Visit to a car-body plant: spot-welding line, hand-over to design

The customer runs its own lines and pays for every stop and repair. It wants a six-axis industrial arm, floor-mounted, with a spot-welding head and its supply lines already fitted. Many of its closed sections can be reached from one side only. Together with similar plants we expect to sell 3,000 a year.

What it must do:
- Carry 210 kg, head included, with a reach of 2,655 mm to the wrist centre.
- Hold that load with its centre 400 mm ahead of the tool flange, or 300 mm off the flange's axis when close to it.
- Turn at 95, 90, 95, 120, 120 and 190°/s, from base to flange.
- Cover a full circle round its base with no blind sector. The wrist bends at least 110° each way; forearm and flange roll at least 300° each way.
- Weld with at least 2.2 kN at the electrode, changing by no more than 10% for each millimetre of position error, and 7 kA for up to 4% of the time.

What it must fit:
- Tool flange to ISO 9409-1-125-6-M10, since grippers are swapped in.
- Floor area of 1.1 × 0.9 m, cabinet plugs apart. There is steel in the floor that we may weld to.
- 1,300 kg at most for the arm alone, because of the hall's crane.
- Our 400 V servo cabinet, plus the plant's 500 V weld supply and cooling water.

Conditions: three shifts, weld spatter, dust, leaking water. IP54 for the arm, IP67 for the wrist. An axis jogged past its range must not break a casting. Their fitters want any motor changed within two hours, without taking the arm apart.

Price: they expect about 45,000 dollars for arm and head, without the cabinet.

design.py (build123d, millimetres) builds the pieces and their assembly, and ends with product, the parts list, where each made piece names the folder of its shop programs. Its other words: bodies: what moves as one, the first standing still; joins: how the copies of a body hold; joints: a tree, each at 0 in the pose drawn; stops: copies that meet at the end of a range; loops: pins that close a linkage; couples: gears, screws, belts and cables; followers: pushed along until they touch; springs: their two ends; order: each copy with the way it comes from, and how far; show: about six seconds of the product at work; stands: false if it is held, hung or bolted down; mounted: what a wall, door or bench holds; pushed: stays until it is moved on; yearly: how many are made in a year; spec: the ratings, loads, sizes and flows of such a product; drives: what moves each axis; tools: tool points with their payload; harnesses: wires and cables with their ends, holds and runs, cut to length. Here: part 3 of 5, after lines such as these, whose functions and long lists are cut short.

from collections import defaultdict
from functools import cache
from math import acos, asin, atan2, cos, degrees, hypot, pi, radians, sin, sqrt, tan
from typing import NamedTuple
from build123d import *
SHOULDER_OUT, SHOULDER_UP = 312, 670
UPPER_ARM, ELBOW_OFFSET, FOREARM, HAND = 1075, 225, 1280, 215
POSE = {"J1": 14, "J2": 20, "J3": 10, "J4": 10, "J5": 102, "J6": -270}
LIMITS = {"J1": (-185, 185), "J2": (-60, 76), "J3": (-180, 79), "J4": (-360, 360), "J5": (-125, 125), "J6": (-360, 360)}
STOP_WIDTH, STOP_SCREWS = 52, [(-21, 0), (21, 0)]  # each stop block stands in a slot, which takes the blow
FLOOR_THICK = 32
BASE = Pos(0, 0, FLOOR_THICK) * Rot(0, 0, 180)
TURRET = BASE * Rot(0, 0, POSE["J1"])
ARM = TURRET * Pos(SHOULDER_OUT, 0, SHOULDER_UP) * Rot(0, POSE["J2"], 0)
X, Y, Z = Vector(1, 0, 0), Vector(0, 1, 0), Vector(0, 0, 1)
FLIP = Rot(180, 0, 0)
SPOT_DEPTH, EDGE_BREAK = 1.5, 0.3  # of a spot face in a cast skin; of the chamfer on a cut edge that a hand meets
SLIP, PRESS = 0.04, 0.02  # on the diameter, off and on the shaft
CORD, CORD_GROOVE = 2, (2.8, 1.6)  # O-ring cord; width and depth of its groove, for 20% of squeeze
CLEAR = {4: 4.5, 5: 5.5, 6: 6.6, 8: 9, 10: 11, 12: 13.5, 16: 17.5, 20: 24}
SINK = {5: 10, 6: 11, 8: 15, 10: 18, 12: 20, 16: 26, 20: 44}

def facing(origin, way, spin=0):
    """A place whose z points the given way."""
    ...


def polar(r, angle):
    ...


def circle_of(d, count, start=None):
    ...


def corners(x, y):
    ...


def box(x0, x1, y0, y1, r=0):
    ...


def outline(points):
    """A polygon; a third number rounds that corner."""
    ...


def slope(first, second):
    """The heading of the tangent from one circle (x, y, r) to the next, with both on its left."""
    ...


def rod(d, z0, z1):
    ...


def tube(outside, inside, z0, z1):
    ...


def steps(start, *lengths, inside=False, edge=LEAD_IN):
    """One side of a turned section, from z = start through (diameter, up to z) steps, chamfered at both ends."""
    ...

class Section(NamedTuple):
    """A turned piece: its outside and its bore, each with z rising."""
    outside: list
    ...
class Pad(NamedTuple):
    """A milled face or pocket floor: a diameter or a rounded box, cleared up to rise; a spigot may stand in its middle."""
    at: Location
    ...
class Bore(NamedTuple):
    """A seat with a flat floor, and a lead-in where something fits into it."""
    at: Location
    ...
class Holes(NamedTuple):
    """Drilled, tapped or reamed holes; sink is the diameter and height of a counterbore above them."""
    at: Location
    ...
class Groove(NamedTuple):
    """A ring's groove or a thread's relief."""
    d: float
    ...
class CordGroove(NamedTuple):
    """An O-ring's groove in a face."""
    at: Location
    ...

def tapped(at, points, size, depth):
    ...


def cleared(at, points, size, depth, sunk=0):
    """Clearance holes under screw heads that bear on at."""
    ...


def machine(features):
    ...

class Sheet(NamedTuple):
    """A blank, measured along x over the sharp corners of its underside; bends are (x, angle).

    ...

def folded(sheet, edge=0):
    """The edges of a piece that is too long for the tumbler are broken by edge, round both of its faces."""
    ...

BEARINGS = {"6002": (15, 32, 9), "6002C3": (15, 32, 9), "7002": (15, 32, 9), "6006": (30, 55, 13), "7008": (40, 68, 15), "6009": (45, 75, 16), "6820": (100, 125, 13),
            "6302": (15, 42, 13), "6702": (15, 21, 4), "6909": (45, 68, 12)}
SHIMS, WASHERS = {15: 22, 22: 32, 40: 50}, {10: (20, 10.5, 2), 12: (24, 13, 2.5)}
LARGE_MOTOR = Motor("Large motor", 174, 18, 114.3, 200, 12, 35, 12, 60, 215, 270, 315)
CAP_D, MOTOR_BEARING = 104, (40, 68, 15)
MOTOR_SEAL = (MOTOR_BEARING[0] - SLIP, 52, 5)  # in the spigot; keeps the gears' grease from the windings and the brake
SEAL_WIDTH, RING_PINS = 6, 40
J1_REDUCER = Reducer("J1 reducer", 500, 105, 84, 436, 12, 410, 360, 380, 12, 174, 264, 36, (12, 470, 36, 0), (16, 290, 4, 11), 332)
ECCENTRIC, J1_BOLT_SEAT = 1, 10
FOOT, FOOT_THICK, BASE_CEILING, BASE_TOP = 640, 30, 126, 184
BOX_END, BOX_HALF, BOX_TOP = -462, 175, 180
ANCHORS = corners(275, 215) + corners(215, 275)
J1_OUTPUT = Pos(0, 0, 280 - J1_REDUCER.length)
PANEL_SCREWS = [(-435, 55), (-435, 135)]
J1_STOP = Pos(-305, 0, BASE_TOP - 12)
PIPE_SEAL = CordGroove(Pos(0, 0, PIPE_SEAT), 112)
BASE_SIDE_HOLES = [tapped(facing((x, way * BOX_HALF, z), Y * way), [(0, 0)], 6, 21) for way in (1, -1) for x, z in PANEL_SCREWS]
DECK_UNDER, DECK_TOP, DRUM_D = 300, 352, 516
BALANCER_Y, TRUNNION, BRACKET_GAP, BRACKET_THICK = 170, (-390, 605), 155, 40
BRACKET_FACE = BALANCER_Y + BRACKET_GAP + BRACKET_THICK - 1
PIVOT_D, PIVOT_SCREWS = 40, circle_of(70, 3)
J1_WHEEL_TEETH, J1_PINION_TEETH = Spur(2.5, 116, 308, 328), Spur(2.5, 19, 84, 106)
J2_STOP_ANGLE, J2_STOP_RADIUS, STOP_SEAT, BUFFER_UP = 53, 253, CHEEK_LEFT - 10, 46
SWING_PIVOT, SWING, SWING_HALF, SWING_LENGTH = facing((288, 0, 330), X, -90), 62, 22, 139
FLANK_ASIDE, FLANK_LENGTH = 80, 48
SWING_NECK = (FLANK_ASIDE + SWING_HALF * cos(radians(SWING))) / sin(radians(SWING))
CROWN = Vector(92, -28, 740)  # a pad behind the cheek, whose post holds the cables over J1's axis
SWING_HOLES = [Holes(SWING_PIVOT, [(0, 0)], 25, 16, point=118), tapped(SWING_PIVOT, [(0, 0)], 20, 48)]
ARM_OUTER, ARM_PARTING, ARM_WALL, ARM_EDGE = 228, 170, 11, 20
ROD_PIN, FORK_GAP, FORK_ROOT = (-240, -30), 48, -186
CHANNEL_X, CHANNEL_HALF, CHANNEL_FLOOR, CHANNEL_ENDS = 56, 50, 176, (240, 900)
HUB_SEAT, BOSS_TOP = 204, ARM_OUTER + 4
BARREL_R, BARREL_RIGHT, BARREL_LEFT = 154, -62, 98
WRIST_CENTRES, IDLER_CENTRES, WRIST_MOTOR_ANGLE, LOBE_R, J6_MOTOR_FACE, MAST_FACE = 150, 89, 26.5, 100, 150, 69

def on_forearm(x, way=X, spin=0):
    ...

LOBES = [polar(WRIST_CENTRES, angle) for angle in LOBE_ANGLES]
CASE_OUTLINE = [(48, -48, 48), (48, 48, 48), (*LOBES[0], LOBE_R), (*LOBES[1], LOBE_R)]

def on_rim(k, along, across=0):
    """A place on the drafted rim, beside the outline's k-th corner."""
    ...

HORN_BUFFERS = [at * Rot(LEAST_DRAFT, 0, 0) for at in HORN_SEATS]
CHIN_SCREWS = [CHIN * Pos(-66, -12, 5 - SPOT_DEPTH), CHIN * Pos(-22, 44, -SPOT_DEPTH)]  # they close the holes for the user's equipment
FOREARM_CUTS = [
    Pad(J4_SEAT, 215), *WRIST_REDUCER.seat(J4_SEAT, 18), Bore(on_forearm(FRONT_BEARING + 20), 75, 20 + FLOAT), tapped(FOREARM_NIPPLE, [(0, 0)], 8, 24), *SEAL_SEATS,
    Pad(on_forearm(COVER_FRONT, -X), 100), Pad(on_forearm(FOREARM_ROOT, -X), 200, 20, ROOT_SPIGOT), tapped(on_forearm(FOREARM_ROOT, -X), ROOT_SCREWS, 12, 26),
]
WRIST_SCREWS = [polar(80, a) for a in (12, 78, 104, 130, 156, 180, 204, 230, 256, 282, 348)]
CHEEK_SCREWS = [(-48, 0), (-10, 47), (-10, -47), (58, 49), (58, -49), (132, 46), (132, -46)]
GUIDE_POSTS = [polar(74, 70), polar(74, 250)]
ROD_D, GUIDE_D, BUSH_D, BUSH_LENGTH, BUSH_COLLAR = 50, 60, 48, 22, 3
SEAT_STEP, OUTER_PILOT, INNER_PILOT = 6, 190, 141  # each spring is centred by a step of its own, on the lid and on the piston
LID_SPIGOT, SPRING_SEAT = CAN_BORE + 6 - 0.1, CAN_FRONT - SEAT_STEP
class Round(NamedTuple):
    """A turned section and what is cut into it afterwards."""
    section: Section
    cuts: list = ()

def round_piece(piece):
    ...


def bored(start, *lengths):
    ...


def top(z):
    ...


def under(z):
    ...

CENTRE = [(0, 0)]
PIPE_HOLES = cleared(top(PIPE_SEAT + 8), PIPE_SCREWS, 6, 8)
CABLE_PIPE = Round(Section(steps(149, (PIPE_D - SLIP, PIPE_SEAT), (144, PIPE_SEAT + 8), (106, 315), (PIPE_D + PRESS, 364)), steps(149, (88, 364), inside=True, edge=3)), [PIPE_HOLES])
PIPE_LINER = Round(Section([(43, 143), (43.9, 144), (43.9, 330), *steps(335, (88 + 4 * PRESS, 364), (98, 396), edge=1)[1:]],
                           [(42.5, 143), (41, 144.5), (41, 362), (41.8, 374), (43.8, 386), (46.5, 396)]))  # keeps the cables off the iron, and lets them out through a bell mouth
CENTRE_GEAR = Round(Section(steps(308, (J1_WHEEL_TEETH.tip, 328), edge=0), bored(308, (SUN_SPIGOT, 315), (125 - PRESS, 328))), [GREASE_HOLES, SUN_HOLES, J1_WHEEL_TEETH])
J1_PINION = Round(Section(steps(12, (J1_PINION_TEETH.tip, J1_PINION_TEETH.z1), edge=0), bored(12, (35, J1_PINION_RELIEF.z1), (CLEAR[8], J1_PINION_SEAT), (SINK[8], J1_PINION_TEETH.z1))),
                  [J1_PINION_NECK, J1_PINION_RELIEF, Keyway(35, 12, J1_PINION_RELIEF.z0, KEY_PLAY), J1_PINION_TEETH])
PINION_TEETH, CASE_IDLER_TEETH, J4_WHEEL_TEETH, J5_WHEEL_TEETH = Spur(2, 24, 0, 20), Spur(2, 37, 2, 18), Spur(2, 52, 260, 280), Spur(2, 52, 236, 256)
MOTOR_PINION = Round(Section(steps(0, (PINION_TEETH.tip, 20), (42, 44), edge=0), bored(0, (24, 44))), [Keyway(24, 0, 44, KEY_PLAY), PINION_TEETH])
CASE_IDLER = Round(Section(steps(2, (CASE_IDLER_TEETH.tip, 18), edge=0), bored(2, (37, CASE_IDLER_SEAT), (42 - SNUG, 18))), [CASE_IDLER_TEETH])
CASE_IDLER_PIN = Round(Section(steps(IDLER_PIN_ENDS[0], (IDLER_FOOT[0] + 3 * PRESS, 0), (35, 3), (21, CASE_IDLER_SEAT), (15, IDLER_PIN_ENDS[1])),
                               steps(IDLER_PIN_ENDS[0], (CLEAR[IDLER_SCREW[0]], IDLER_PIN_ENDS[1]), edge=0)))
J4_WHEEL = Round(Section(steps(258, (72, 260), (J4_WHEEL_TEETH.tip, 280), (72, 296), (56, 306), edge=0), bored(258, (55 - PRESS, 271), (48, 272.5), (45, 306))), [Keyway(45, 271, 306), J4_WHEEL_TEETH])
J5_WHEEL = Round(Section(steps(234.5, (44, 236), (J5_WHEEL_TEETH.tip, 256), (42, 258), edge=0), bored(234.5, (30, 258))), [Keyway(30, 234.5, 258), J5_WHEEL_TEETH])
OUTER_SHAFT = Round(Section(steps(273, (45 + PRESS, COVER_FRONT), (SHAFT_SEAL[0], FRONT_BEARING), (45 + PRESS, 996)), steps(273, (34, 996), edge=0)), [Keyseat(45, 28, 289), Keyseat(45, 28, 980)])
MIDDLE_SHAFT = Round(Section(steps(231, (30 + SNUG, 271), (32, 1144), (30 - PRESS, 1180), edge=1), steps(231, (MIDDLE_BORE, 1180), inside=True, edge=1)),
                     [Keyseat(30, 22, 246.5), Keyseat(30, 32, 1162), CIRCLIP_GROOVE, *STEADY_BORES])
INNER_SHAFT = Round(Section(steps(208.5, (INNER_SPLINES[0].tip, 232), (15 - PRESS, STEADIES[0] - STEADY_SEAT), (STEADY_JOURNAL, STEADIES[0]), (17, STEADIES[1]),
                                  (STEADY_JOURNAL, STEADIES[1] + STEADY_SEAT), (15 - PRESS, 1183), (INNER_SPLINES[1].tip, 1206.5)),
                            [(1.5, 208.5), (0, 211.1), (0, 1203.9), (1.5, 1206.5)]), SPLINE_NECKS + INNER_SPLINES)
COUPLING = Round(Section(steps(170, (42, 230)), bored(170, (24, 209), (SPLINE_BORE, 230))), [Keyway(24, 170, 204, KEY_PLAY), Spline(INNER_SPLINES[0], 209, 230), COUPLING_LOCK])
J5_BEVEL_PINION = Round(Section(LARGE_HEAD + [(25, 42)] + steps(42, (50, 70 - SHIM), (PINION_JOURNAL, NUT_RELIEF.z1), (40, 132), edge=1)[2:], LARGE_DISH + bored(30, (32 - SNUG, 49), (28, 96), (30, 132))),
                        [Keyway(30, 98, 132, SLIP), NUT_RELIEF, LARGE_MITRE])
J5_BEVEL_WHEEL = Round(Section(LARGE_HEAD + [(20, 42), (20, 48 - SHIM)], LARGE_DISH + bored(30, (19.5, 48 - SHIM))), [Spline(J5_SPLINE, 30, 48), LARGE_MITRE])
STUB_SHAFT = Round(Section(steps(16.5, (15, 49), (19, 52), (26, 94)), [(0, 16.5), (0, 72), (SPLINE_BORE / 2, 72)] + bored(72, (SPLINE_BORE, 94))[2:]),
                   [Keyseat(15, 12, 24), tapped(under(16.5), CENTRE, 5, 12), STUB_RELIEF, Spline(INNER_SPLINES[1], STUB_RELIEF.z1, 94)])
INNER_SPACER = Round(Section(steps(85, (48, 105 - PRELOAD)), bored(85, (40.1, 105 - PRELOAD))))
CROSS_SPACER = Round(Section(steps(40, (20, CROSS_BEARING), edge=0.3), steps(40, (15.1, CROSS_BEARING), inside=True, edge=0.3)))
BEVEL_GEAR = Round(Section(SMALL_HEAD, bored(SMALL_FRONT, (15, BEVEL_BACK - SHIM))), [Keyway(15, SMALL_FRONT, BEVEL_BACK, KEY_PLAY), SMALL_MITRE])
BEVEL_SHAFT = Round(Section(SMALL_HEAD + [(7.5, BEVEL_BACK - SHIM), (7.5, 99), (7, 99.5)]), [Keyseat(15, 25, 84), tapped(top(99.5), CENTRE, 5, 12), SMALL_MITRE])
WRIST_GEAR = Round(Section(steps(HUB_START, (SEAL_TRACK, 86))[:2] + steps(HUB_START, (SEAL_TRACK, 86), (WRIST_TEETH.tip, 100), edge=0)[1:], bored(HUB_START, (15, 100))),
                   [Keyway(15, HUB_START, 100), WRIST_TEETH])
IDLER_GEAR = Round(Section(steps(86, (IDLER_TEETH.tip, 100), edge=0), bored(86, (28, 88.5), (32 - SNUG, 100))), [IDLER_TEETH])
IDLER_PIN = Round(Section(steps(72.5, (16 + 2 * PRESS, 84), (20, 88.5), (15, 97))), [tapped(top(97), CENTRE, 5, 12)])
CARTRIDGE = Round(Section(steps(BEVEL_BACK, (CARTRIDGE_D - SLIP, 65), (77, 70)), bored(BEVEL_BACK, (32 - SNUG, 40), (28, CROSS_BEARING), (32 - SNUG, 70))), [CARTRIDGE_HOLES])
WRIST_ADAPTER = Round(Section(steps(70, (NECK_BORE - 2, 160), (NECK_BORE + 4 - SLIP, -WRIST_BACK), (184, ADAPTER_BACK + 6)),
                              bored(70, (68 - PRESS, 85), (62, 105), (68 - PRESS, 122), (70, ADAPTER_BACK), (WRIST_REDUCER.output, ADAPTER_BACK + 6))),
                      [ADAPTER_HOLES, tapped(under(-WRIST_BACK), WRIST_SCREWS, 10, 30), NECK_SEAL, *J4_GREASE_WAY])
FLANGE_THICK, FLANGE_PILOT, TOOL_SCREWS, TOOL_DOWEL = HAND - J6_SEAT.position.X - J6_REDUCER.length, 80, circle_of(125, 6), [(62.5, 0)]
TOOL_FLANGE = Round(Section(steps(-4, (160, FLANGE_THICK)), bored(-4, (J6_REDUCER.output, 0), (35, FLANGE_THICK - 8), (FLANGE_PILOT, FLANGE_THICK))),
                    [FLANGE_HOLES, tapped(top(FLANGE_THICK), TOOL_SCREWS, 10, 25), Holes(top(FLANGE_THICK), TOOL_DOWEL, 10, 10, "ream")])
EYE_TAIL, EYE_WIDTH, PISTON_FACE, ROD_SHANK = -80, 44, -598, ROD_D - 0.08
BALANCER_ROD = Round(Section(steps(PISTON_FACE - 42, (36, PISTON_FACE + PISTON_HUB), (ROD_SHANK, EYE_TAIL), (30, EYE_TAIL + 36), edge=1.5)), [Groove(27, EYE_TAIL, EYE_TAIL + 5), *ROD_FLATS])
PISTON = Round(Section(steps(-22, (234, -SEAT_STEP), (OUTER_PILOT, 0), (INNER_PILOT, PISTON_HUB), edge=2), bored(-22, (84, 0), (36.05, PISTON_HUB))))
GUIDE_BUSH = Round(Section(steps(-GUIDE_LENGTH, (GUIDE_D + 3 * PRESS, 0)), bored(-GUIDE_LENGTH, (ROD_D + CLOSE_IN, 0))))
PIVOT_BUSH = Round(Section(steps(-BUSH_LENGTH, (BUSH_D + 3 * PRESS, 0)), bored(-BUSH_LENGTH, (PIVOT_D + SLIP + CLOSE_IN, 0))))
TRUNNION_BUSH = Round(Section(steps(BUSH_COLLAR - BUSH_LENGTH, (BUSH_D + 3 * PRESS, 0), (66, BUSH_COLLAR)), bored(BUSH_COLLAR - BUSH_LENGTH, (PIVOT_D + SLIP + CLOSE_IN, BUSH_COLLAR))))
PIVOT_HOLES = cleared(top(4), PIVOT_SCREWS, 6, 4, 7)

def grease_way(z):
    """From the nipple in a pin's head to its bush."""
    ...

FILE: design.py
TRUNNION_PIN = Round(Section(steps(-64, (PIVOT_D - SLIP, 0), (94, 10), edge=1.5)), [PIVOT_HOLES, *grease_way(-52)])
ROD_PIN_PIECE = Round(Section(steps(-134, (PIVOT_D - SLIP, 0), (94, 10), edge=1.5)), [PIVOT_HOLES, *grease_way(-70)])


def make_cable_pipe():
    return round_piece(CABLE_PIPE)


def make_pipe_liner():
    return round_piece(PIPE_LINER)


def make_centre_gear():
    return round_piece(CENTRE_GEAR)


def make_j1_pinion():
    return round_piece(J1_PINION)


def make_motor_pinion():
    return round_piece(MOTOR_PINION)


def make_case_idler():
    return round_piece(CASE_IDLER)


def make_case_idler_pin():
    return round_piece(CASE_IDLER_PIN)


def make_j4_wheel():
    return round_piece(J4_WHEEL)


def make_j5_wheel():
    return round_piece(J5_WHEEL)


def make_outer_shaft():
    return round_piece(OUTER_SHAFT)


def make_inner_shaft():
    return round_piece(INNER_SHAFT)


def make_coupling():
    return round_piece(COUPLING)


def make_j5_bevel_pinion():
    return round_piece(J5_BEVEL_PINION)


def make_j5_bevel_wheel():
    return round_piece(J5_BEVEL_WHEEL)


def make_stub_shaft():
    return round_piece(STUB_SHAFT)


def make_inner_spacer():
    return round_piece(INNER_SPACER)


def make_cross_spacer():
    return round_piece(CROSS_SPACER)


def make_bevel_gear():
    return round_piece(BEVEL_GEAR)


def make_bevel_shaft():
    return round_piece(BEVEL_SHAFT)


def make_wrist_gear():
    return round_piece(WRIST_GEAR)


def make_idler_gear():
    return round_piece(IDLER_GEAR)


def make_idler_pin():
    return round_piece(IDLER_PIN)


def make_cartridge():
    return round_piece(CARTRIDGE)


def make_wrist_adapter():
    return round_piece(WRIST_ADAPTER)


def make_tool_flange():
    return round_piece(TOOL_FLANGE)


def make_balancer_rod():
    return round_piece(BALANCER_ROD)


def make_piston():
    return round_piece(PISTON)


def make_guide_bush():
    return round_piece(GUIDE_BUSH)


def make_pivot_bush():
    return round_piece(PIVOT_BUSH)


def make_trunnion_bush():
    return round_piece(TRUNNION_BUSH)


def make_trunnion_pin():
    return round_piece(TRUNNION_PIN)


def make_rod_pin():
    return round_piece(ROD_PIN_PIECE)


def make_middle_shaft():
    return round_piece(MIDDLE_SHAFT)


PIN_SPOT = (TURRET.inverse() * ARM * Pos(ROD_PIN[0], BALANCER_Y, ROD_PIN[1])).position
TRUNNION_SPOT = Vector(TRUNNION[0], BALANCER_Y, TRUNNION[1])
ROD_OUT = (PIN_SPOT - TRUNNION_SPOT).length
CAN = TURRET * Location(Plane(TRUNNION_SPOT, x_dir=Y.cross(PIN_SPOT - TRUNNION_SPOT), z_dir=PIN_SPOT - TRUNNION_SPOT))


class Spring(NamedTuple):
    """Its seats lie sunk behind the piston's face, and raised on the lid."""
    outside: float
    wire: float
    coils: float
    free: float
    sunk: float
    raised: float

    @property
    def fitted(self):
        return SPRING_SEAT - self.raised - ROD_OUT - PISTON_FACE + self.sunk


# 51 N/mm together: 11 kN with the arm upright, 22 kN and 710 MPa at full stroke; 2100 N m at 30 degrees, 3300 at 45 and 5400 at 76
OUTER_SPRING, INNER_SPRING = Spring(236, 22, 7.75, 710, SEAT_STEP, 0), Spring(177, 17, 10, 670, 0, SEAT_STEP)
GROUND_END = 0.25  # both ends are ground flat
SPRING_GRADE = "54SiCr6, hardened and tempered to 1700 MPa"  # both springs are shot-peened


def coil_spring(spring):
    with BuildPart() as p:
        add(tube(spring.outside, spring.outside - 2 * spring.wire, GROUND_END, GROUND_END + spring.fitted))
    return p.part


def make_outer_spring():
    return coil_spring(OUTER_SPRING)


def make_inner_spring():
    return coil_spring(INNER_SPRING)


# ---------------------------------------------------------------- Milled blocks
class Block(NamedTuple):
    shape: list
    thick: float
    cuts: list


def block_piece(piece):
    with BuildPart() as p:
        extrude(outline(piece.shape), piece.thick)
        machine(piece.cuts)
    return p.part


EYE_LOCK = tapped(Pos(EYE_TAIL + 16, 0, EYE_WIDTH), CENTRE, 6, 10)
ROD_EYE = Block([(EYE_TAIL, -24), (-20, -42, 40), (42, -42, 42), (42, 42, 42), (-20, 42, 40), (EYE_TAIL, 24)], EYE_WIDTH,
                [Bore(top(EYE_WIDTH), BUSH_D, EYE_WIDTH + 1), tapped(facing((EYE_TAIL, 0, EYE_WIDTH / 2), -X), CENTRE, 30, 40), EYE_LOCK])
STOP_HOLES = cleared(top(55), STOP_SCREWS, 16, 55, 18)
BUFFER_SEATS = [facing((0, way * (STOP_WIDTH / 2 - SLIP), BUFFER_UP), Y * way) for way in (1, -1)]
STOP_BLOCK = Block(box(-38, 38, SLIP - STOP_WIDTH / 2, STOP_WIDTH / 2 - SLIP, 8), 72, [STOP_HOLES, *(tapped(at, CENTRE, 10, 14) for at in BUFFER_SEATS)])  # 79 kN at J2's peak torque
BASE_STOP_RISE = 14
BASE_BUFFER_SEATS = [top(BASE_STOP_RISE) * at for at in BUFFER_SEATS]
BASE_STOP = Block(STOP_BLOCK.shape, STOP_BLOCK.thick + BASE_STOP_RISE, [STOP_HOLES._replace(sink=(SINK[16], 18 + BASE_STOP_RISE)), *(tapped(at, CENTRE, 10, 14) for at in BASE_BUFFER_SEATS)])
SWING_SIDE = [(-SWING_HALF, SWING_HALF, SWING_HALF), (SWING_NECK, SWING_HALF, 9), (*tuple(Vector(SWING_NECK, SWING_HALF) + polar(FLANK_LENGTH, SWING))[:2], 4), (SWING_LENGTH, 26, 60)]
SWING_STOP = Block([(x, way * y, r) for way in (-1, 1) for x, y, r in SWING_SIDE[::-way]], 32, [Bore(top(32), 25, 33)])


def make_rod_eye():
    return block_piece(ROD_EYE)


def make_swing_stop():
    return block_piece(SWING_STOP)


def make_stop_block():
    return block_piece(STOP_BLOCK)


def make_base_stop():
    return block_piece(BASE_STOP)


# ---------------------------------------------------------------- Panel, covers and cable brackets
FLOOR_PLATE = Sheet(FLOOR_THICK, box(-380, 500, -380, 380, 10))  # welded to the shop floor's steel
FLOOR_HOLES = tapped(top(FLOOR_THICK), ANCHORS, 20, FLOOR_THICK + 6)
FLOOR_CHAMFER = 2  # takes the flame's burr off the upper edge
PANEL_WING, PANEL_WIDE, PANEL_HIGH = 56, 2 * BOX_HALF, 168
PANEL_AT = Location(Plane((BOX_END - 3 + PANEL_WING, BOX_HALF, 176), x_dir=-X, z_dir=Y)) * Pos(0, -PANEL_HIGH)
PANEL_SOCKETS = {"weld": (232, 118, 24), "tool": (232, 80, 24), "flow": (232, 42, 24), "return": (194, 42, 24), "earth": (194, 124, 6.6)}  # across, up, hole
BLOCK_SOCKETS = {"power": (104, 112), "signal": (104, 56)}  # across, up
SOCKET_WINDOW, SOCKET_SCREWS = corners(56, 17.5), corners(65, 16)  # heavy-duty bulkhead housing, size 24 B of EN 175301-801
BATTERY_SCREWS = [(PANEL_WING + 297, 32), (PANEL_WING + 297, 132)]

PANEL_HOLES = [(x, z - 8) for x in (26, 2 * PANEL_WING + PANEL_WIDE - 26) for _, z in PANEL_SCREWS]
CONNECTOR_PANEL = Sheet(3, box(0, 2 * PANEL_WING + PANEL_WIDE, 0, PANEL_HIGH, 5),
                        [(*p, 7) for p in PANEL_HOLES + BATTERY_SCREWS] + [(PANEL_WING + x, y, d) for x, y, d in PANEL_SOCKETS.values()] + [(PANEL_WING + 297, 82, 28)]
                        + [(PANEL_WING + x + u, y + v, CLEAR[4]) for x, y in BLOCK_SOCKETS.values() for u, v in SOCKET_SCREWS],
                        [(PANEL_WING, -90), (PANEL_WING + PANEL_WIDE, -90)], windows=[[(PANEL_WING + x + u, y + v, 2) for u, v in SOCKET_WINDOW] for x, y in BLOCK_SOCKETS.values()])
ARM_COVER = Sheet(2, box(-79, 79, -130, 130, 6), [(*p, 7) for p in corners(67, 112)])
CABLE_CLAMP = Sheet(3, box(0, 488, -26, 26, 6), [(14, 0, 10), (474, 0, 10)], [(36, 90), (138, -90), (222, -90), (262, 90), (390, -90), (452, 90)], [(180, -12, -80), (329, 0, -90), (180, 11, -110)])
CABLE_GUARD = Sheet(5, [(0, 0, 5), (236, 0, 5), (236, -100, 5), (175, -100), (0, -48, 5)], [(14, -16, 9), (50, -16, 9)], [(205, 90)], [(150, -56, -45)])
TIE_HOLES, FOOT_HOLES = [(10, 0, 7), (26, 0, 7)], [(-1, 0, 7), (14, 0, 7)]
TIE_ANGLE = Sheet(5, box(-10, 140, -15, 15, 5), FOOT_HOLES, [(46, 90)], [(118, 0, 90)])
TIE_STUB = Sheet(5, box(-10, 110, -15, 15, 5), FOOT_HOLES, [(46, 90)], [(88, 0, 90)])
TIE_POST = Sheet(6, box(-10, 206, -16, 16, 5), FOOT_HOLES, [(46, 90)], [(x, 0, 90) for x in (88, 136, 184)])
CROWN_POST = Sheet(6, box(-10, 178, -16, 16, 5), FOOT_HOLES, [(46, 90)], [(x, 0, 90) for x in (108, 156)])
TIE_BAR = Sheet(6, box(0, 192, -16, 16, 5), TIE_HOLES, ties=[(168, 0, 90)])
TIE_STRIP = Sheet(3, box(-40, 40, -10, 10, 4), [(x, 0, 7) for x in (-28, 0, 28)])
MAST_SCREWS = [(168, 252), (198, 252)]
DRESS_MAST = Sheet(10, [(232, 210, 5), (252, 0), (264, -180, 8), (496, -180, 5), (496, -124, 5), (298, -124, 10), (286, 0), (272, 210, 5)], [(z, x, 9) for x, z in MAST_SCREWS] + [(290, -152, 9)], [(416, -90)], [(470, -152, 125)])
JUNCTION_SOCKETS = {"weld": (-36, 394), "tool": (4, 394), "flow": (-36, 357), "return": (-36, 320)}
JUNCTION_PLATE = Sheet(6, [(-210, 238, 5), (-150, 238, 5), (-108, 300), (-16, 300, 5), (-16, 372, 5), (24, 372, 5), (24, 414, 5), (-110, 414, 5), (-210, 268, 5)],
                       [(-x, z, 9) for x, z in MAST_SCREWS] + [(*p, 24) for p in JUNCTION_SOCKETS.values()], [(-72, -90)])
RAIL_SCREWS, RAIL_OUT, RING_SCREWS = [WRIST_SCREWS[0], WRIST_SCREWS[-1]], 104, [(189, 24), (239, 24)]
HOSE_RAIL = Sheet(5, [(61, -38, 3), (350, -38, 5), (350, 38, 5), (61, 38, 3), (70.5, 10), (70.5, -10)],
                  [(*p, 11) for p in RAIL_SCREWS] + [(*p, 7) for p in RING_SCREWS], [(RAIL_OUT, -90)])
GUIDE_HOLES = [(0, 74, 9), (0, -74, 9)]
GUIDE_PLATE = Sheet(3, [(-50, -90, 10), (-8, -88, 10), (14, -50, 20), (146, -62, 10), (146, 10, 10), (60, 40, 30), (44, 92, 10), (0, 84, 10), (-36, 30, 30)], [(*p, 9) for p in GUIDE_POSTS] + [(0, 0, 14)])
GUIDE_BAR = Sheet(3, box(-50, 50, -92, 92, 4), GUIDE_HOLES, [(-32, -90), (32, -90)])
CHEEK_COVER = Sheet(5, [(-57, -57, 56), (145, -59, 19), (145, 59, 19), (-57, 57, 56)], [(*p, 7) for p in CHEEK_SCREWS])
POST_HEIGHT = 76
GUIDE_POST = Round(Section(steps(0, (36, POST_HEIGHT)), steps(0, (9, POST_HEIGHT), edge=0)))


def make_floor_plate():
    with BuildPart() as p:
        extrude(FLOOR_PLATE.blank(), FLOOR_THICK)
        chamfer(p.faces().sort_by(Axis.Z)[-1].edges(), FLOOR_CHAMFER)
        machine([FLOOR_HOLES])
    return p.part


def make_connector_panel():
    return folded(CONNECTOR_PANEL, EDGE_BREAK)


def make_arm_cover():
    return folded(ARM_COVER)


def make_cable_clamp():
    return folded(CABLE_CLAMP)


def make_cable_guard():
    return folded(CABLE_GUARD)


def make_tie_angle():
    return folded(TIE_ANGLE)


def make_tie_stub():
    return folded(TIE_STUB)


def make_tie_post():
    return folded(TIE_POST)


def make_crown_post():
    return folded(CROWN_POST)


def make_tie_strip():
    return folded(TIE_STRIP)


def make_tie_bar():
    return folded(TIE_BAR)


def make_dress_mast():
    return folded(DRESS_MAST, EDGE_BREAK)


def make_junction_plate():
    return folded(JUNCTION_PLATE)


def make_hose_rail():
    return folded(HOSE_RAIL)


def make_guide_plate():
    return folded(GUIDE_PLATE)


def make_guide_bar():
    return folded(GUIDE_BAR)


def make_cheek_cover():
    return folded(CHEEK_COVER)


def make_guide_post():
    return round_piece(GUIDE_POST)


class Mount(NamedTuple):
    """A sheet piece on a link, screwed on through its first holes."""
    piece: str
    sheet: Sheet
    at: Location
    size: int = 6
    count: int = 2

    def points(self):
        return [tuple(self.sheet.place(x, y).position)[:2] for x, y, _ in self.sheet.holes[:self.count]]

    def holes(self):
        return tapped(self.at, self.points(), self.size, 18 - self.sheet.t)


def laid(origin, along, up):
    return Location(Plane(origin, x_dir=along, z_dir=up))


BASE_MOUNTS = [Mount("Tie stub", TIE_STUB, laid((-190, y, BASE_CEILING), Y * way, -Z)) for y, way in ((10, 1), (-22, -1))]
TURRET_MOUNTS = [Mount("Cable guard", CABLE_GUARD, laid((-24, BRACKET_FACE, 386), X, Y), 8),
                 Mount("Tie post", TIE_POST, laid((-108, -8, DECK_TOP), -X, Z)),
                 Mount("Tie bar", TIE_BAR, laid((236, 176, DECK_TOP), (1, -0.2, 0), Z)),
                 Mount("Tie post", TIE_POST, laid((140, -165, DECK_TOP), -X, Z)),
                 Mount("Crown post", CROWN_POST, laid(CROWN, Y, -X))]
ARM_MOUNTS = [Mount("Arm cover", ARM_COVER, laid((CHANNEL_X, BOSS_TOP, 560), X, Y), 6, 4),
              Mount("Cable clamp", CABLE_CLAMP, laid((-118, BOSS_TOP, 146), X, Y), 8),
              Mount("Cable clamp", CABLE_CLAMP, laid((-132, BOSS_TOP, 954), (1, 0, -0.06), Y), 8)]
ARM_STRIPS = [Mount("Tie strip", TIE_STRIP, laid((x, ARM_OUTER, z), Z, Y), 6, 3) for x, z in ((-94, 220), (-8, 220), (-8, 840), (120, 824))]
ELBOW_MOUNTS = [Mount("Tie post", TIE_POST, laid((280, 96, 223), Z, Y)),
                Mount("Tie stub", TIE_STUB, laid((260, LOBES[0][0] - LOBE_R, 246), -Z, -Y)),
                Mount("Tie stub", TIE_STUB, Pos(260, 48, ELBOW_OFFSET + 48) * Rot(slope(*CASE_OUTLINE[1:3]) - 180, 0, 0) * laid((0, -66, 48), -Y, Z)),
                Mount("Tie post", TIE_POST, Pos(256, LOBES[0][0], ELBOW_OFFSET + LOBES[0][1]) * Rot(45, 0, 0) * top(LOBE_R)),
                Mount("Tie angle", TIE_ANGLE, on_rim(2, -126) * Rot(0, 0, 15))]
FOREARM_MOUNT = Mount("Tie stub", TIE_STUB, Pos(425, 0, ELBOW_OFFSET - 88.76) * Rot(0, -0.81, 0) * FLIP)
MAST_AT, JUNCTION_AT = laid((0, MAST_FACE, 0), Z, Y), laid((0, MAST_FACE + DRESS_MAST.t, 0), -X, Y)
TURRET_NIPPLES = [Pos(-180, -70, DECK_TOP), facing((SHOULDER_OUT, -78, SHOULDER_UP + 146), -Y)]
ELBOW_NIPPLES = [facing((0, BARREL_RIGHT, -106), -Y), facing((244, 96, 225), Y)]
J1_OUTLET = tapped(Pos(60, 170, DECK_TOP), CENTRE, 8, 22)
CASE_OUTLET = tapped(on_forearm(266) * Pos(*LOBES[1]) * Rot(0, 0, -112) * facing((LOBE_R, 0, 0), X), CENTRE, 8, 27)  # between two of the cover's screws
BASE_EARTH = tapped(facing((-380, 130, BOX_TOP - 18), -Z), CENTRE, 6, 13)

SPARE_BOSSES = [(138, 882), (138, 769), (128, 298), (147, -37)]  # for the user's equipment, as are the holes in the turret's bracket
SPARE_HOLES = [(-148, 415), (-213, 415)] + [(x + 32 * k, 318) for x in (2, -254) for k in range(3)]
ARM_BOSSES = SPARE_BOSSES + [(place.position.X, place.position.Z) for mount in ARM_MOUNTS for place in mount.holes().places()]
BASE_SIDE_HOLES += [mount.holes() for mount in BASE_MOUNTS] + [BASE_EARTH]
TURRET_SIDE_HOLES = [mount.holes() for mount in TURRET_MOUNTS] + [*SWING_HOLES, J1_OUTLET] + [tapped(at, CENTRE, 8, 22) for at in TURRET_NIPPLES]
TURRET_SIDE_HOLES += [tapped(facing((x, BRACKET_FACE + (7 if z < DECK_TOP else 4), z), Y), CENTRE, 8, 14) for x, z in SPARE_HOLES]
TURRET_SIDE_HOLES += [tapped(facing((-94, BRACKET_FACE + 7, 318), Y), [(16 * k - 40, 0) for k in range(6)], 5, 8)]
ARM_SIDE_HOLES = [mount.holes()._replace(depth=19) for mount in ARM_MOUNTS + ARM_STRIPS] + [tapped(facing((x, BOSS_TOP, z), Y), CENTRE, 8, 19) for x, z in SPARE_BOSSES]
FOREARM_CUTS += [FOREARM_MOUNT.holes()._replace(depth=16), *(tapped(on_forearm(x, spin=-45) * facing((r, 0, 0), X), CENTRE, 8, 14) for x, r in ((660, 85), (720, 83)))]  # these two also drain the hollow
ELBOW_SIDE_HOLES = [mount.holes() for mount in ELBOW_MOUNTS] + [tapped(MAST_AT, [(z, x) for x, z in MAST_SCREWS], 8, 16), CASE_OUTLET] + [tapped(at, CENTRE, 8, depth) for at, depth in zip(ELBOW_NIPPLES, (29, 24))]
ELBOW_SIDE_HOLES += [tapped(at, CENTRE, 10, 14) for at in HORN_BUFFERS] + [tapped(at, CENTRE, 8, 26) for at in CHIN_SCREWS]


@cache
def make_bulkhead(hole):
    with BuildPart() as p:  # a flange, and a plug-in nose on each side of the wall
        revolve(Section(steps(-22, (hole - 0.2, 0), (hole + 10, 5), (hole - 1, 22))).sketch(), Axis.Z)
    return p.part


@cache
def make_bulkhead_nut(hole):
    with BuildPart() as p:
        extrude(outline(circle_of(hole * 1.2 + 6, 6)), 5)
        Cylinder((hole - 0.2) / 2, 12, mode=Mode.SUBTRACT)
    return p.part


@cache
def make_block_socket():
    with BuildPart() as p:  # flange, collar with its locking pegs, and the frame of contact modules
        extrude(outline(box(-70, 70, -21.5, 21.5, 4)), 4)
        extrude(outline(box(-60, 60, -21, 21, 4)), 28)
        add([facing((x, 0, 16), Y) * rod(7, -26, 26) for x in (-36, 36)])
        extrude(top(28) * outline(box(-56, 56, -17.5, 17.5, 2)), -16, mode=Mode.SUBTRACT)
        extrude(outline(box(-52, 52, -17, 17, 2)), -14)
        with Locations(top(20)), GridLocations(15, 0, 6, 1):
            Box(14, 30, 20)
        add([Pos(*point) * rod(CLEAR[4], 0, 4) for point in SOCKET_SCREWS], mode=Mode.SUBTRACT)
    return p.part


@cache
def make_nut(size, flats, thick):
    with BuildPart() as p:
        extrude(outline(circle_of(flats / cos(pi / 6), 6)), thick)
        Cylinder(size / 2, 3 * thick, mode=Mode.SUBTRACT)
    return p.part


def make_battery_box():
    with BuildPart() as p:
        extrude(outline(box(-39, 39, -58, 58, 8)), 68)
        fillet(p.faces().sort_by(Axis.Z)[-1].edges(), 3)
        add([Pos(0, y) * rod(6, 0, 12) for y in (-50, 50)], mode=Mode.SUBTRACT)
    return p.part


def make_forearm_strap():
    with BuildPart() as p:  # the band and its lock
        add(tube(166, 162.04, -4.5, 4.5))
        extrude(Pos(0, 0, -6.5) * outline(box(82, 92, -7, 7, 1.5)), 13)
    return p.part


def make_hose_ring():
    with BuildPart() as p:  # clamp sleeve for the tool hose, on its foot
        revolve(Section(steps(-48, (72, -34), (66, -26), (72, -8), (66, 8), (72, 26), (66, 34), (72, 48), edge=2), steps(-48, (52, 48), inside=True, edge=4)).sketch(), Axis.Z)
        extrude(Pos(0, 0, -36) * outline(box(-14, 14, 29, 42)), 72)
        add([facing((0, 42, z), -Y) * rod(6, 0, 11) for z in (-25, 25)], mode=Mode.SUBTRACT)
    return p.part


# ---------------------------------------------------------------- Welding head: z runs out from the flange, x to its open side
# A single-sided head with two like electrodes, one on each pole of the transformer: the cap welds, and a crowned shoe takes the current back.
# Each slides against a spring
# Water runs from the transformer's pads through each holder and a tube to the tip, and back round the tube.
NECK, BACK_THICK, FRAME_HALF, FRAME_DEEP, WALL_THICK, FRAME_END, FRONT_PLATE_AT = 118, 20, 132, 70, 18, 382, 338
FRAME_START = NECK + BACK_THICK
NECK_SCREWS, WALL_SCREWS, TRANSFORMER_SCREWS = circle_of(76, 4), corners(45, FRAME_HALF - WALL_THICK / 2), [(x, y) for x in (-48, 30) for y in (-55, 55)]
SENSORS, TRANSFORMER_SIDES, TRANSFORMER_LENGTH = [(56, 70), (56, -70)], (42, -60), 192
TOOL_HOLES = cleared(top(16), TOOL_SCREWS, 10, 16)
TOOL_ADAPTER = Round(Section(steps(-5, (FLANGE_PILOT - SLIP, 0), (160, 16), (100, NECK), (50 - SLIP, NECK + 5)), bored(-5, (40, NECK + 5))),
                     [TOOL_HOLES, Holes(top(16), TOOL_DOWEL, 10.05, 18, "ream"), tapped(top(NECK), NECK_SCREWS, 10, 24)])
NECK_HOLES = cleared(top(BACK_THICK - 11), NECK_SCREWS, 10, 9, 12)
TOOL_BRACKET = Sheet(5, [(0, -20, 4), (118, -20, 3), (118, -74, 4), (148, -74, 4), (148, 20, 4), (0, 20, 4)], TIE_HOLES, [(104, -90)], [(133, -52, 0)])
TOOL_MOUNT = Mount("Tool bracket", TOOL_BRACKET, laid((14, 88, 0), Y, -Z))
BACK_PLATE = Block(box(-FRAME_DEEP, FRAME_DEEP, -FRAME_HALF, FRAME_HALF, 3), BACK_THICK,
                   [Bore(under(0), 50, BACK_THICK + 1), NECK_HOLES, cleared(top(BACK_THICK), WALL_SCREWS + TRANSFORMER_SCREWS, 8, BACK_THICK), cleared(top(BACK_THICK), SENSORS, 6, BACK_THICK),
                    TOOL_MOUNT.holes()._replace(depth=23), tapped(facing((FRAME_DEEP, 40, 10), X), CENTRE, 6, 14)])
WALL_LENGTH = FRAME_END - FRAME_START
FRONT_HOLES = cleared(top(WALL_THICK - 9), [(FRONT_PLATE_AT + 8 - FRAME_START, y) for y in (-36, 36)], 8, 9, 10)
RAIL_HOLES = cleared(top(WALL_THICK), [(x, y) for y in (60, -60) for x in (90, 180)], 6, WALL_THICK)
FRAME_WALL = Block([(0, -FRAME_DEEP), (WALL_LENGTH, -FRAME_DEEP, 12), (WALL_LENGTH, FRAME_DEEP, 12), (0, FRAME_DEEP)], WALL_THICK,
                   [Pad(under(WALL_THICK + 1), box(40, 170, -40, 40, 14), WALL_THICK + 1), FRONT_HOLES, RAIL_HOLES, tapped(facing((0, 0, WALL_THICK / 2), -X), [(-45, 0), (45, 0)], 8, 19)])
FRAME_INSIDE = FRAME_HALF - WALL_THICK
FRONT_PLATE = Block(box(-FRAME_INSIDE, FRAME_INSIDE, -50, 50), 16,
                    [Pad(under(17), box(-84, 70, -30, 30, 16), 17), *[tapped(facing((way * FRAME_INSIDE, 0, 8), X * way), [(-36, 0), (36, 0)], 8, 19) for way in (1, -1)]])
FRAME_RAIL = Block(box(-62, 62, 0, 44, 2), 20, [Pad(top(-1), box(-32, 54, 22, 36, 6), 21), tapped(facing((0, 0, 10), -Y), [(-45, 0), (45, 0)], 6, 14)])
HOLDER_HALF, HOLDER_WIDE, HOLDER_HIGH, HOLDER_AT, ARM_UP, COVER_GAP = 86, 78, 60, 232, 32, 26
HOLDERS = [laid((x, 0, HOLDER_AT), Z, X * way) for x, way in zip(TRANSFORMER_SIDES, (1, -1))]
HOLDER_SCREWS = [(x, y) for x in (58, 18, -57) for y in (31, -31)]  # the first four also carry the cover
# An electrode is measured from its holder's mouth. It runs in two polymer bushes 115 apart; two louvred bands pass the current, and guide nothing.
ARM_SOCKET, ELECTRODE_TRAVEL, ARM_BORE, ARM_COLLAR, SPRING_FLOOR, ARM_TAIL, TUBE_SEAT, CAP_AT, CAP_LENGTH = facing((HOLDER_HALF, 0, ARM_UP), X), 8, 46, -30, -100, -120, -150, 125, 20
NOSE_BUSH, TAIL_BUSH, GLAND_THICK, GLAND_SCREWS = (46, 42, 15), (23, 20, 10), 18, corners(31, 20)
WATER_PORTS = [(HOLDER_HALF + z, 0) for z in (TUBE_SEAT - 4, ARM_TAIL - ELECTRODE_TRAVEL - 5)]
PORT_SEALS = [CordGroove(under(0) * Pos(*point), 12) for point in WATER_PORTS]
WATER_PLUG = tapped(ARM_SOCKET * under(-2 * HOLDER_HALF), CENTRE, 8, 12)
WATER_WAYS = [Holes(ARM_SOCKET * top(SPRING_FLOOR), CENTRE, d, depth, "ream", point=118) for d, depth in ((TAIL_BUSH[1] + 0.1, 35), TAIL_BUSH[::2])]
WATER_WAYS += [WATER_PLUG, Holes(WATER_PLUG.at, CENTRE, 5, 36, "ream")]
ELECTRODE_HOLDER = Block(box(-HOLDER_HALF, HOLDER_HALF, -HOLDER_WIDE / 2, HOLDER_WIDE / 2, 3), HOLDER_HIGH,
                         [cleared(top(HOLDER_HIGH), HOLDER_SCREWS, 6, HOLDER_HIGH), Bore(ARM_SOCKET, ARM_BORE, -SPRING_FLOOR), tapped(ARM_SOCKET, GLAND_SCREWS, 6, 19.5),
                          Holes(under(0), WATER_PORTS, 5, ARM_UP), *PORT_SEALS, Holes(top(HOLDER_HIGH), [(HOLDER_HALF + SPRING_FLOOR + 6, 0)], 3, 10)])  # the last vents the spring's room
GLAND_HOLES = cleared(top(11.5), GLAND_SCREWS, 6, 11.5, 7.5)  # the screws are long enough to draw the gland down against the spring
ELECTRODE_GLAND = Block(box(-HOLDER_WIDE / 2, HOLDER_WIDE / 2, ARM_UP - HOLDER_HIGH, HOLDER_HIGH - ARM_UP, 3), GLAND_THICK,
                        [Bore(top(GLAND_THICK), NOSE_BUSH[0], NOSE_BUSH[2]), Bore(top(GLAND_THICK - NOSE_BUSH[2]), NOSE_BUSH[1] + 0.6, 4, False), GLAND_HOLES])
BAND_GROOVES, TAIL_SEAL = [Groove(ARM_BORE - 2, z, z + 11) for z in (-27, -14)], Groove(TAIL_BUSH[1] + 0.1 - 2 * CORD_GROOVE[1], ARM_TAIL + 3, ARM_TAIL + 3 + CORD_GROOVE[0])
ARM_WATER_WAY = Holes(under(ARM_TAIL), CENTRE, 13.5, 157)
ELECTRODE_ARM = Round(Section([*steps(ARM_TAIL, (TAIL_BUSH[1] - 2 * SLIP, SPRING_FLOOR + ELECTRODE_TRAVEL), (27, ARM_COLLAR), (ARM_BORE - 0.6, 0), (NOSE_BUSH[1] - 2 * SLIP, CAP_AT - 20), edge=1)[:-1],
                               (12, CAP_AT - 1), (6.07, CAP_AT - 1), (5.57, CAP_AT + 9)], steps(ARM_TAIL, (8.5, CAP_AT + 9), edge=0)),  # ends in the 1:10 taper of ISO 5821
                      [ARM_WATER_WAY, TAIL_SEAL, *BAND_GROOVES])
SHOE_D, SHOE_LENGTH, SHOE_CROWN = 32, CAP_LENGTH + 1, 100  # it lands first, and near its axis on a sloping panel
EARTH_SHOE = Section(steps(0, (SHOE_D, SHOE_LENGTH), edge=0), [(6, 0), (5.5, 10), (0, 10), (0, SHOE_LENGTH)])
# Outside, wire, coils, free length. The arm presses the cap in by 4: 2.5 kN, and 0.2 kN more or less for each mm of error. The shoe bears with 0.9 kN.
WELD_SPRING, SHOE_SPRING = (44, 8, 4.5, 79), (44, 6, 5, 85)
HEAD_PORTS = {"weld": (-10, 260), "flow": (-24, 290), "return": (8, 290)}  # x, z on the transformer's side; the water lies below the sealed angle plug
COVER_NOSE = 101
TOOL_COVER = Sheet(5, [(0, -63, 4), (96, -63, 4), (96, -35), (326, -35, 4), (326, 35, 4), (96, 35), (96, 63, 4), (0, 63, 4)], [(COVER_NOSE - x, y, 7) for x, y in HOLDER_SCREWS[:4]], [(255, -34)])


def make_tool_adapter():
    return round_piece(TOOL_ADAPTER)


def make_electrode_arm():
    return round_piece(ELECTRODE_ARM)


def make_electrode_gland():
    return block_piece(ELECTRODE_GLAND)


def make_earth_shoe():
    with BuildPart() as p:
        revolve(EARTH_SHOE.sketch(), Axis.Z)
        with Locations(top(SHOE_LENGTH - SHOE_CROWN)):
            Sphere(SHOE_CROWN, mode=Mode.INTERSECT)
    return p.part


def make_contact_band():
    d, z0, z1 = BAND_GROOVES[0]
    arch = [(d / 2, 0.05), (d / 2 + 0.9, (z1 - z0) / 2), (d / 2, z1 - z0 - 0.05)]
    with BuildPart() as p:  # its louvres are drawn as one arch
        revolve(Plane.XZ * outline(arch + [(r + 0.2, z) for r, z in arch[::-1]]), Axis.Z, 356)
    return p.part


def electrode_spring(outside, wire, *_):
    with BuildPart() as p:
        add(tube(outside, outside - 2 * wire, 0, ARM_COLLAR - SPRING_FLOOR))
    return p.part


def make_weld_spring():
    return electrode_spring(*WELD_SPRING)


def make_shoe_spring():
    return electrode_spring(*SHOE_SPRING)


def make_back_plate():
    return block_piece(BACK_PLATE)


def make_frame_wall():
    return block_piece(FRAME_WALL)


def make_front_plate():
    return block_piece(FRONT_PLATE)


def make_frame_rail():
    return block_piece(FRAME_RAIL)


def make_electrode_holder():
    return block_piece(ELECTRODE_HOLDER._replace(cuts=ELECTRODE_HOLDER.cuts + WATER_WAYS))


def make_tool_cover():
    return folded(TOOL_COVER, EDGE_BREAK)


def make_tool_bracket():
    return folded(TOOL_BRACKET)


def make_transformer():
    front, back = TRANSFORMER_SIDES
    with BuildPart() as p:
        extrude(outline(box(back, front, -64, 64, 6)), TRANSFORMER_LENGTH)
        for z in range(24, 80, 14):
            for y in (-70, 44):
                extrude(Pos(0, 0, z) * outline(box(front - 4, 50, y, y + 26)), 6, mode=Mode.SUBTRACT)
        add([place * rod(d, 0, depth) for place, d, depth in TRANSFORMER_THREADS], mode=Mode.SUBTRACT)
        add(facing((HEAD_PORTS["weld"][0], 64, HEAD_PORTS["weld"][1] - FRAME_START), Y) * rod(23, 0, 8))
        for (x, z), (along, _) in zip((HEAD_PORTS["flow"], HEAD_PORTS["return"]), WATER_PORTS):  # the secondary's water ways, to both pads
            way = [Vector(x, y, level - FRAME_START) for y, level in ((64, z), (20, z), (20, HOLDER_AT + along), (0, HOLDER_AT + along))]
            add([facing(a, (b - a).normalized()) * rod(d, -4, (b - a).length + 4) for a, b, d in zip(way, way[1:], (6, 7, 6))], mode=Mode.SUBTRACT)
            add(facing((0, 0, way[-1].Z), X) * rod(5, back, front), mode=Mode.SUBTRACT)
    return p.part


TRANSFORMER_THREADS = [(Pos(*p), 8, 16) for p in TRANSFORMER_SCREWS] + [(top(-FRAME_START) * at * Pos(*p) * FLIP, 6, 16) for at in HOLDERS for p in HOLDER_SCREWS]


def make_electrode_cap():
    with BuildPart() as p:
        revolve(Plane.XZ * outline([(6, 0), (8, 0), (8, CAP_LENGTH, 6), (0, CAP_LENGTH), (0, 10), (5.5, 10)]), Axis.Z)
    return p.part


def make_sensor():
    with BuildPart() as p:
        extrude(outline(box(-13, 13, -12, 12, 5)), 48)
        fillet(p.faces().sort_by(Axis.Z)[-1].edges(), 3)
        add(rod(6, 0, 12), mode=Mode.SUBTRACT)
    return p.part


def make_signal_box():
    with BuildPart() as p:
        extrude(outline(box(-20, 20, -58, 9, 4)), 30)
        add(rod(6.6, 0, 30), mode=Mode.SUBTRACT)
    return p.part


# ---------------------------------------------------------------- Assembly, step by step
PLACES, BODIES, JOINS, BENCHES = defaultdict(list), defaultdict(list), [], [[]]


def way_of(place, way=Z):
    return (place * Pos(way)).position - place.position


def copy(piece, body, place):
    PLACES[piece].append(place)
    BODIES[body].append(f"{piece}-{len(PLACES[piece])}")
    return BODIES[body][-1]


def step(copies, way, travel):
    BENCHES[-1].append({"put": list(copies), "from": way, "travel": travel})


def put(piece, body, place, way=Z, travel=60, pressed=None):
    """Fits one copy from the given side of its own frame."""
    name = copy(piece, body, place)
    step([name], way_of(place, way), travel)
    if pressed:
        JOINS.append([name, pressed, "press"])
    return name


def begin_group():
    BENCHES.append([])


def fit_group(name, way, travel):
    steps_aside = BENCHES.pop()
    BENCHES[-1].append({"group": name, "steps": steps_aside})
    step(["@" + name], way, travel)


def screw(body, size, length, *places, singly=False):
    for batch in [[place] for place in places] if singly else [places]:
        step([copy(f"Screw M{size}x{length}", body, place) for place in batch], way_of(batch[0]), length + 5)


def size_for(hole):
    return next(size for size, d in CLEAR.items() if d == hole)


def screws(body, frame, holes, length, singly=False):
    screw(body, size_for(holes.d), length, *(frame * place for place in holes.places()), singly=singly)


def washered_screws(body, frame, holes, size, length, singly=False):
    for batch in [[place] for place in holes.places()] if singly else [holes.places()]:
        step([copy(f"Washer M{size}", body, frame * place) for place in batch], way_of(frame * holes.at), 70)
    screws(body, frame, holes._replace(at=holes.at * top(WASHERS[size][2])), length, singly)


def mount(body, frame, item):
    name = put(item.piece, body, frame * item.at)
    screw(body, item.size, 16, *(frame * item.at * Pos(*point, item.sheet.t) for point in item.points()))
    return name


def bearing(size, place, inner_body, outer_body, way=Z, travel=60, shaft=None, seat=None):
    inner, outer = copy(f"Bearing {size} inner", inner_body, place), copy(f"Bearing {size} outer", outer_body, place)
    step([inner, outer], way_of(place, way), travel)
    JOINS.extend([ring, other, "press"] for ring, other in ((inner, shaft), (outer, seat)) if other)
    return inner, outer


def caged_bearing(size, place, bodies, way, travel, seat):
    """A bearing whose balls and cage can be a body of their own; bodies go from the outside in."""
    rings = [copy(f"Bearing {size} {ring}", body, place) for ring, body in zip(("outer", "balls", "inner"), bodies)]
    step(rings, way_of(place, way), travel)
    JOINS.append([rings[0], seat, "press"])


END_WASHERS = {32: (9, 4), 30: (5.5, 2), 22: (6.6, 3), 20: (5.5, 2)}  # outside: hole, thickness


def end_screw(body, place, washer, length):
    """A washer and a screw in the end of a shaft."""
    hole, thick = END_WASHERS[washer]
    put(f"End washer {washer}", body, place)
    screw(body, size_for(hole), length, place * top(thick))


def idler(piece, place, size, seat, body, cage_body, pin_body, washer, length):
    gear = put(piece, body, place)
    caged_bearing(size, place * top(seat), (body, cage_body, pin_body), Z, 60, gear)
    end_screw(pin_body, place * top(seat + BEARINGS[size][2]), washer, length)
    return gear


def key(body, place, seat, shaft):
    put("Key {0}x{2}".format(*seat.key), body, place * seat.at, travel=6, pressed=shaft)


def o_ring(body, place, d):
    put(f"O-ring {d:.0f}", body, place * top(CORD_GROOVE[1] / 2))


def face_seal(body, frame, groove):
    put(f"O-ring {groove.d:.0f}", body, frame * groove.at * top(-CORD_GROOVE[1] / 2))


def motor(m, place, body, rotor_body, rotor_place=None, bearing_body=None):
    parts = {part: copy(f"{m.name} {part}", body, place) for part in ("stator", "brake", "encoder")}
    parts["rotor"] = copy(f"{m.name} rotor", rotor_body, rotor_place or place)
    parts["board"] = copy(f"{m.name} encoder board", body, place * top(-m.brake - 17.5))
    parts["seal"] = copy(f"{m.name} seal", body, place * under(MOTOR_SEAL[2]))
    for z in (-MOTOR_BEARING[2] - 2, 0.1 - m.stator):
        parts[z] = copy(f"{m.name} bearing", bearing_body or body, place * top(z))
    step(parts.values(), way_of(place, -Z), m.tip + 10)
    return parts


def motor_screws(m, place, body, length):
    screw(body, m.screw, length, *(place * Pos(*point) * under(-m.flange) for point in m.holes()))


def seated_motor(m, place, body, rotor_body):
    o_ring(body, place * FLIP, m.seal)
    parts = motor(m, place, body, rotor_body)
    motor_screws(m, place, body, 35 if m is LARGE_MOTOR else 25)
    return parts


def reducer(r, seat, output, case_body, carrier_body, input_piece, input_body, input_place, way=Z):
    width, low, high, end = r.levels()
    inside = output * top(-r.length)
    parts = [copy(input_piece, input_body, input_place)]
    parts += [copy(f"{r.name} crank", carrier_body, inside * Pos(*point)) for point in circle_of(r.crank_circle, 3, 0)]
    parts += [copy(f"{r.name} case", case_body, seat), copy(f"{r.name} carrier", carrier_body, inside), copy(f"{r.name} seal", case_body, seat * top(end - SEAL_WIDTH))]
    parts += [copy(f"{r.name} disc", carrier_body, inside * Pos(x, 0, z)) for x, z in ((ECCENTRIC, low + 1.5), (-ECCENTRIC, (low + high + 1) / 2))]
    parts += [copy(f"{r.name} main bearing", case_body, seat * top(z)) for z in (low - width, high)]
    step(parts, way_of(seat, way), 220)
    return parts[:2]


def seated_reducer(r, seat, output, case_body, carrier_body, *rest, length):
    o_ring(case_body, seat, r.seal)
    pair = reducer(r, seat, output, case_body, carrier_body, *rest)
    face_seal(carrier_body, Location(), CordGroove(output, r.output_seal))
    screw(case_body, r.case_screws[0], length, *(seat * Pos(*point, r.case_screws[3]) for point in r.case_holes()))
    return pair


def stop_block(piece, body, place):
    put(piece, body, place)
    screws(body, place, STOP_HOLES, 80)


def bulkhead(body, place, sheet, hole, piece):
    name = put(piece, body, place * top(sheet.t))
    put(f"Bulkhead nut {hole}", body, place * FLIP, travel=25)
    return name


JOINTS, COUPLES = [], []


def hinge(name, on, moves, place, **words):
    JOINTS.append({"name": name, "type": "hinge", "on": on, "moves": moves, "at": place.position, "axis": way_of(place), **words})


def axis(name, on, moves, place):
    hinge(name, on, moves, place, range=[limit - POSE[name] for limit in LIMITS[name]])


def geared(body, on, place, drive, ratio, between, **words):
    hinge(body, on, body, place)
    COUPLES.append({"follows": body, "drive": drive, "ratio": ratio, "between": list(between), **words})


RATIO = {"J1": 33, "J2": 260, "J3": 240, "J4": 72, "J5": 72, "J6": 96}  # of the reducers alone
J1_STAGE, WHEEL_STAGE, PINION_STAGE = J1_WHEEL_TEETH.teeth / J1_PINION_TEETH.teeth, J4_WHEEL_TEETH.teeth / CASE_IDLER_TEETH.teeth, CASE_IDLER_TEETH.teeth / PINION_TEETH.teeth

# Base, J1 and turret
LUG, TOOTHED = 1, 0.7  # thickness of an earth wire's ring and of its toothed washer
put("Floor plate", "base", Location())
begin_group()
put("Base", "base", BASE)
base_ties = [mount("base", BASE, item) for item in BASE_MOUNTS]
put("Toothed washer", "base", BASE * BASE_EARTH.at * top(LUG))
screw("base", 6, 12, BASE * BASE_EARTH.at * top(LUG + TOOTHED))
EARTH_SCREW = BODIES["base"][-1]
fit_group("base", Z, 100)
step([copy("Anchor bolt", "base", BASE * Pos(*point, FOOT_THICK - 2)) for point in ANCHORS], Z, 60)
stop_block("Base stop", "base", BASE * J1_STOP)
J1_BUFFERS = [put("Buffer", "base", BASE * J1_STOP * at, travel=15) for at in BASE_BUFFER_SEATS]
face_seal("base", BASE, PIPE_SEAL)
put("Cable pipe", "base", BASE)
screws("base", BASE, PIPE_HOLES, 20)
o_ring("base", BASE * J1_OUTPUT, J1_REDUCER.output_seal)
